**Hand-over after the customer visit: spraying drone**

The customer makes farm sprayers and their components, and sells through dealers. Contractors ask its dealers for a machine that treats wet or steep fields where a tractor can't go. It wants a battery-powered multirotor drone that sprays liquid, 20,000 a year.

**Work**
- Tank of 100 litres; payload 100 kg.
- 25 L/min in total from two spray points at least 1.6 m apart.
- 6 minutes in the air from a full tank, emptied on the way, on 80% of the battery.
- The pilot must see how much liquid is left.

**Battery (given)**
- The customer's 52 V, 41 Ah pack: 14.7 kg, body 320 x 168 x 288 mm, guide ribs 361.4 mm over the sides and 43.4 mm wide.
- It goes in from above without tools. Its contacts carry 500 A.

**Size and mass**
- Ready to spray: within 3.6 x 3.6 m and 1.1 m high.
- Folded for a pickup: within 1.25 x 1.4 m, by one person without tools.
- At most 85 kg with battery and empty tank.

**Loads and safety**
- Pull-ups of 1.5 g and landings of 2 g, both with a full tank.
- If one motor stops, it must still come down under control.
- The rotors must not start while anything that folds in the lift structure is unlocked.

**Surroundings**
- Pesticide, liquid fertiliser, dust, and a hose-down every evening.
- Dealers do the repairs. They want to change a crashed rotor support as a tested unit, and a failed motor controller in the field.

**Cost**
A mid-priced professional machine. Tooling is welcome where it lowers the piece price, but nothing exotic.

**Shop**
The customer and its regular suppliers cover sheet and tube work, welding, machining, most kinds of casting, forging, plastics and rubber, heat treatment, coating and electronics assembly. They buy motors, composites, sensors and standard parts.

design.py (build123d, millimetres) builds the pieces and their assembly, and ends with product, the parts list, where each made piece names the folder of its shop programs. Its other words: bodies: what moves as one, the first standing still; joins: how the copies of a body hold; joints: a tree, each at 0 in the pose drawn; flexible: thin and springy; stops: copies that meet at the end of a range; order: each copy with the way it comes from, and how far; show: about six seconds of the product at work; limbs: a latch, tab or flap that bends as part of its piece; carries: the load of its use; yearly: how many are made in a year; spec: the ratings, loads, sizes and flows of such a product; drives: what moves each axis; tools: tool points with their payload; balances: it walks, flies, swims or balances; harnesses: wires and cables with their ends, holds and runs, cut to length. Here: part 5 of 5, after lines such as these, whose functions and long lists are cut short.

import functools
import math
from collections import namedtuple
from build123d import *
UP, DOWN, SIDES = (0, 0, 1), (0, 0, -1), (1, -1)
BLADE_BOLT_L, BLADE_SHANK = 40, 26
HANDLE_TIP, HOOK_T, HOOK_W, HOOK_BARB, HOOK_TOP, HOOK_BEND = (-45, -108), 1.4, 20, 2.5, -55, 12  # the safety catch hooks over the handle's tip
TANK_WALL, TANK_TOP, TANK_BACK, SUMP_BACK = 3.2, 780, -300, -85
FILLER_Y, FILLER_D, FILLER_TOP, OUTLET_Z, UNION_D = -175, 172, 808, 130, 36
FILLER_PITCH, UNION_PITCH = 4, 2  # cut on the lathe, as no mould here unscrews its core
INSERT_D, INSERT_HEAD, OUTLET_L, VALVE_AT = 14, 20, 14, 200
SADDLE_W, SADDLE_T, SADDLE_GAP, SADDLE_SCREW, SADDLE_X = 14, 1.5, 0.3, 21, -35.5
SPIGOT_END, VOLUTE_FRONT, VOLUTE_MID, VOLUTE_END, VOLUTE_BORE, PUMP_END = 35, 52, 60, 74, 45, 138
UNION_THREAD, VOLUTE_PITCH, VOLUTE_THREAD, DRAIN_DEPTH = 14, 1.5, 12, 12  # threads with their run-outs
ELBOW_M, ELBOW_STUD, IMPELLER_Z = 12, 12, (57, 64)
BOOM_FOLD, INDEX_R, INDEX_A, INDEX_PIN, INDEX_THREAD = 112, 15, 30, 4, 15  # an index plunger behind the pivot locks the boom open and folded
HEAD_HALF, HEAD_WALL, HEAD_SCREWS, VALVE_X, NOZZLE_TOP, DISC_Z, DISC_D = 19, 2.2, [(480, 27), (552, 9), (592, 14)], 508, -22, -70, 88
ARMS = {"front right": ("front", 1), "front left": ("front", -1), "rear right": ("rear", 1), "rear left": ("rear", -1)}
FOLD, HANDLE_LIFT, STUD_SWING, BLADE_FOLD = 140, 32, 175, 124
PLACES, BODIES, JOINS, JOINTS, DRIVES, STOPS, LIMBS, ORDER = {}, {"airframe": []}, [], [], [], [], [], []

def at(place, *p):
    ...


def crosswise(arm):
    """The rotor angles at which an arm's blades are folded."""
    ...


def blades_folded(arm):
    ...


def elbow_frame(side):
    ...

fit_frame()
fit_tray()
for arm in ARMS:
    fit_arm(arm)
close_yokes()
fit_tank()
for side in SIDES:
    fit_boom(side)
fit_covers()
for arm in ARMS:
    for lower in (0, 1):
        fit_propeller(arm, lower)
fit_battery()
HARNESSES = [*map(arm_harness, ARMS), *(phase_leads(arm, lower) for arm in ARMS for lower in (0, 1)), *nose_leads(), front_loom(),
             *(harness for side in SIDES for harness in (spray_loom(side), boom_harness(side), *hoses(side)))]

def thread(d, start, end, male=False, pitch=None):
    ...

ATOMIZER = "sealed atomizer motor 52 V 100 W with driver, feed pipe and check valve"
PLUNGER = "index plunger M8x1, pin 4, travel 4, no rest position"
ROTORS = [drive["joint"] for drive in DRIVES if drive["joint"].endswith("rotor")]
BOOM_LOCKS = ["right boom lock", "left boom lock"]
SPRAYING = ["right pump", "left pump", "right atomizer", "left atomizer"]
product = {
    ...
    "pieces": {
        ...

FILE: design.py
        "Right valve": {"bought": "solenoid valve 52 V 5 W with Y outlet, lead-through and tube saddle, right-hand", "material": "plastic", "finish": "black plastic", "grams": 140, "threads": [thread(4, (SADDLE_X, s * SADDLE_SCREW, SADDLE_GAP), (SADDLE_X, s * SADDLE_SCREW, 10)) for s in SIDES]},
        "Left pump motor": {"bought": "magnetic-drive pump motor 52 V 130 W with driver, CAN, left-hand lug", "material": "plastic", "finish": "black plastic", "grams": 380, "threads": [thread(VOLUTE_BORE, (0, 0, VOLUTE_END), (0, 0, 66), True, VOLUTE_PITCH)]},
        "Left pump magnet": {"bought": "magnetic-drive pump motor 52 V 130 W with driver, CAN, left-hand lug", "material": "stainless steel 316", "finish": "stainless steel", "grams": 60, "threads": [thread(4, (0, 0, IMPELLER_Z[0] + 0.3), (0, 0, IMPELLER_Z[0] + 12))]},
        "Left valve": {"bought": "solenoid valve 52 V 5 W with Y outlet, lead-through and tube saddle, left-hand", "material": "plastic", "finish": "black plastic", "grams": 140, "threads": [thread(4, (-SADDLE_X, s * SADDLE_SCREW, SADDLE_GAP), (-SADDLE_X, s * SADDLE_SCREW, 10)) for s in SIDES]},
        "Hose elbow": {"bought": "swivel hose elbow for 10 mm hose, with sealed stainless stud M12 x 1.5", "material": "PP", "finish": "black plastic", "grams": 14, "threads": [thread(ELBOW_M, (0, 0, 0), (0, 0, -ELBOW_STUD), True, VOLUTE_PITCH)]},
        "Flow meter": {"bought": "two-channel electromagnetic flow meter, 12 V 2 W, CAN", "material": "plastic", "finish": "black plastic", "grams": 210},
        "Atomizer": {"bought": ATOMIZER, "material": "plastic", "finish": "black plastic", "grams": 330},
        "Atomizer shaft": {"bought": ATOMIZER, "material": "stainless steel 316", "finish": "stainless steel", "grams": 18, "threads": [thread(4, (0, 0, DISC_Z - 7.8), (0, 0, DISC_Z + 4))]},
        "Boom spacer": {"bought": "spacer sleeve 10 x 6.2 x 22", "material": "stainless steel 304", "finish": "stainless steel", "grams": 8},
        "Cap screw M4x30": {"bought": "ISO4762 M4x30", "material": "stainless steel 304", "finish": "blackened steel"},
        "Seal screw M4x45": {"bought": "self-sealing socket cap screw M4 x 45", "material": "stainless steel 304", "finish": "blackened steel", "grams": 5, "threads": [thread(4, (0, 0, -25), (0, 0, -45), True)]},
        "Cap screw M5x12": {"bought": "ISO4762 M5x12", "material": "stainless steel 304", "finish": "blackened steel"},
        "Cap screw M5x16": {"bought": "ISO4762 M5x16", "material": "stainless steel 304", "finish": "blackened steel"},
        "Cap screw M5x20": {"bought": "ISO4762 M5x20", "material": "stainless steel 304", "finish": "blackened steel"},
        "Cap screw M5x25": {"bought": "ISO4762 M5x25", "material": "stainless steel 304", "finish": "blackened steel"},
        "Cap screw M5x30": {"bought": "ISO4762 M5x30", "material": "stainless steel 304", "finish": "blackened steel"},
        "Cap screw M5x45": {"bought": "ISO4762 M5x45", "material": "stainless steel 304", "finish": "blackened steel"},
        "Cap screw M5x50": {"bought": "ISO4762 M5x50", "material": "stainless steel 304", "finish": "blackened steel"},
        "Cap screw M5x70": {"bought": "ISO4762 M5x70", "material": "stainless steel 304", "finish": "blackened steel"},
        "Cap screw M6x50": {"bought": "ISO4762 M6x50", "material": "stainless steel 304", "finish": "blackened steel"},
        "Button screw M3x8": {"bought": "ISO7380 M3x8", "material": "stainless steel 304", "finish": "blackened steel"},
        "Button screw M3x10": {"bought": "ISO7380 M3x10", "material": "stainless steel 304", "finish": "blackened steel"},
        "Button screw M4x10": {"bought": "ISO7380 M4x10", "material": "stainless steel 304", "finish": "blackened steel"},
        "Button screw M5x50": {"bought": "ISO7380 M5x50", "material": "stainless steel 304", "finish": "blackened steel"},
        "Button screw M6x12": {"bought": "ISO7380 M6x12", "material": "stainless steel 304", "finish": "blackened steel"},
        "Button screw M6x55": {"bought": "ISO7380 M6x55", "material": "stainless steel 304", "finish": "blackened steel"},
        "Sunk screw M5x12": {"bought": "ISO10642 M5x12", "material": "stainless steel 304", "finish": "blackened steel"},
        "Sunk screw M4x10": {"bought": "ISO10642 M4x10", "material": "stainless steel 304", "finish": "blackened steel"},
        "Tapping screw 2.9x9.5": {"bought": "TAPPING 2.9x9.5", "material": "stainless steel 304"},
        "Tapping screw 3.5x13": {"bought": "TAPPING 3.5x13", "material": "stainless steel 304"},
        "Lock nut M5": {"bought": "ISO7040 M5", "material": "stainless steel 304", "finish": "blackened steel"},
        "Lock nut M6": {"bought": "ISO7040 M6", "material": "stainless steel 304", "finish": "blackened steel"},
        "Lock nut M8": {"bought": "ISO7040 M8", "material": "stainless steel 304", "finish": "blackened steel"},
        "Washer M4": {"bought": "large washer ISO 7093 M4", "material": "stainless steel 304", "finish": "stainless steel", "grams": 0.8},
        "Washer M6": {"bought": "large washer ISO 7093 M6", "material": "stainless steel 304", "finish": "stainless steel", "grams": 2.8},
        "Washer M5": {"bought": "large washer ISO 7093 M5", "material": "stainless steel 304", "finish": "stainless steel", "grams": 1.2},
        "Nylon washer M6": {"bought": "plastic washer M6, 6.4 x 18 x 1.6, wide, nylon", "material": "pa66", "finish": "white nylon", "grams": 0.4},
        "Latch sleeve": {"bought": "spacer sleeve 8 x 5.3 x 17", "material": "stainless steel 304", "finish": "stainless steel", "grams": 3.8},
        "Latch ring": {"bought": "ORING 8x3", "material": "rubber EPDM"},
        "Cable grommet": {"bought": "cable grommet 7.5 x 12 for a 2.5 wall", "material": "rubber EPDM", "finish": "black rubber", "grams": 1},
        "Cable clip": {"bought": "P-clip for a 7.5 mm cable, M5", "material": "PA6", "finish": "black plastic", "grams": 1.2},
        "Loom clip": {"bought": "P-clip for a 12 mm loom, M5", "material": "PA6", "finish": "black plastic", "grams": 2},
        "Tank outlet": {"bought": "spin-weld tank fitting M36 x 2", "material": "HDPE", "finish": "#e9edee plastic", "grams": 8, "threads": [thread(UNION_D, (0, 0, OUTLET_L), (0, 0, 2), True, UNION_PITCH)]},
        "Saddle clip": {"bought": "two-hole saddle clip for 28.6 mm tube", "material": "stainless steel 304", "finish": "blackened steel", "grams": 15},
        "Blade bolt": {"bought": "ribbed-neck press-in bolt M8 x 40", "material": "stainless steel 304", "finish": "blackened steel", "grams": 18, "threads": [thread(8, (0, 0, -BLADE_SHANK), (0, 0, -BLADE_BOLT_L), True)]},
        "Slot liner": {"bought": "edge protection strip, 115 long", "material": "rubber EPDM", "finish": "black rubber", "grams": 0.5},
        "Link antenna": {"bought": "2.4 and 5.8 GHz rod antenna with U.FL socket and adhesive saddle for 54 mm tube", "material": "plastic", "finish": "black plastic", "grams": 22},
        "Lock sensor": {"bought": "potted reed switch sensor with lead and foam tape, 24 x 10 x 4", "material": "plastic", "finish": "black plastic", "grams": 2},
        "Lock magnet": {"bought": "neodymium disc magnet 5 x 4", "material": "neodymium", "finish": "nickel", "grams": 0.6},
        "Key pin": {"bought": "ISO2338 4x8", "material": "stainless steel 304"},
        "Loom socket": {"bought": "sealed right-angle push-pull socket, 18 poles, IP67", "material": "PBT-GF30 V0", "finish": "black plastic", "grams": 9},
        "Wave spring": {"bought": "bearing preload wave washer 28 x 34.5 x 0.4", "material": "spring steel", "finish": "blackened spring steel", "grams": 1, "flexible": True},
        "Bearing spacer": {"bought": "spacer sleeve 21 x 17.1 x 20", "material": "stainless steel 304", "finish": "stainless steel", "grams": 18},
        "Disc spring": {"bought": "disc spring DIN 2093 C, 25 x 12.2 x 0.7, 600 N", "material": "stainless spring steel", "finish": "stainless steel", "grams": 2.05, "flexible": True},
        "Plunger body": {"bought": PLUNGER, "material": "stainless steel 304", "finish": "stainless steel", "grams": 6, "threads": [thread(8, (0, 0, 0), (0, 0, -INDEX_THREAD), True, 1)]},
        "Plunger": {"bought": PLUNGER, "material": "stainless steel 304", "finish": "black plastic", "grams": 6},
        "Thin nut M8x1": {"bought": "thin nut ISO 8675 M8 x 1", "material": "stainless steel 304", "finish": "stainless steel", "grams": 3, "threads": [thread(8, (0, 0, 0), (0, 0, 4), False, 1)]},
        "Cap screw M8x16": {"bought": "ISO4762 M8x16", "material": "stainless steel 304", "finish": "blackened steel"},
        "Lock nut M3": {"bought": "ISO10511 M3", "material": "stainless steel 304", "finish": "blackened steel"},
        "Conical washer M5": {"bought": "conical washer DIN 6796 M5", "material": "stainless spring steel", "finish": "stainless steel", "grams": 0.7},
        "Conical washer M8": {"bought": "conical washer DIN 6796 M8", "material": "stainless spring steel", "finish": "stainless steel", "grams": 3.1},
        "Sealing washer M3": {"bought": "nylon sealing washer 3 x 6 x 0.8", "material": "pa66", "finish": "white nylon", "grams": 0.02},
    },
    "bodies": BODIES,
    "joins": JOINS,
    "joints": JOINTS,
    "stops": STOPS,
    "limbs": LIMBS,
    "drives": DRIVES,
    "harnesses": HARNESSES,
    "order": ORDER,
    "balances": True,
    "tools": [{"on": "Tank-1", "at": [0, -20, 400], "payload_kg": 100}],  # the liquid, as one load at its middle
    "carries": [{"on": ["Tank-1"], "newtons": 981}],
    "spec": {
        "grams": 75000,  # with battery and empty tank, the aim
        "size": [None, None, 975],
        "volts": 52,
        "flows": [{"of": "water", "in": [0, SUMP_BACK - 4, OUTLET_Z], "out": at(elbow_frame(side), 21, 0, 15), "bore": 6} for side in SIDES],
    },
    "show": [
        {"move": {**dict.fromkeys(ROTORS, 360), "camera tilt": 50}, "seconds": 1},
        {"move": {**{rotor: 1800 + angle for arm in ARMS for rotor, angle in crosswise(arm).items()}, **dict.fromkeys(SPRAYING, 2880)}, "seconds": 3, "steady": True},
        {"move": {**{blade: angle for arm in ARMS for blade, angle in blades_folded(arm).items()}, **{f"{arm} catch": HOOK_BEND for arm in ARMS}}, "seconds": 0.7},
        {"move": {**{f"{arm} handle": HANDLE_LIFT for arm in ARMS}, **dict.fromkeys(BOOM_LOCKS, INDEX_PIN)}, "seconds": 0.4},
        {"move": {**{f"{arm} stud": 90 for arm in ARMS}, "right boom fold": BOOM_FOLD, "left boom fold": BOOM_FOLD}, "seconds": 0.7},
        {"move": {"front right fold": FOLD, "front left fold": FOLD, **dict.fromkeys(BOOM_LOCKS, 0)}, "seconds": 0.8},
        {"move": {"rear right fold": 133, "rear left fold": 133}, "seconds": 0.8},  # the rear arms meet the folded front ones before their hinges run out
    ],
}
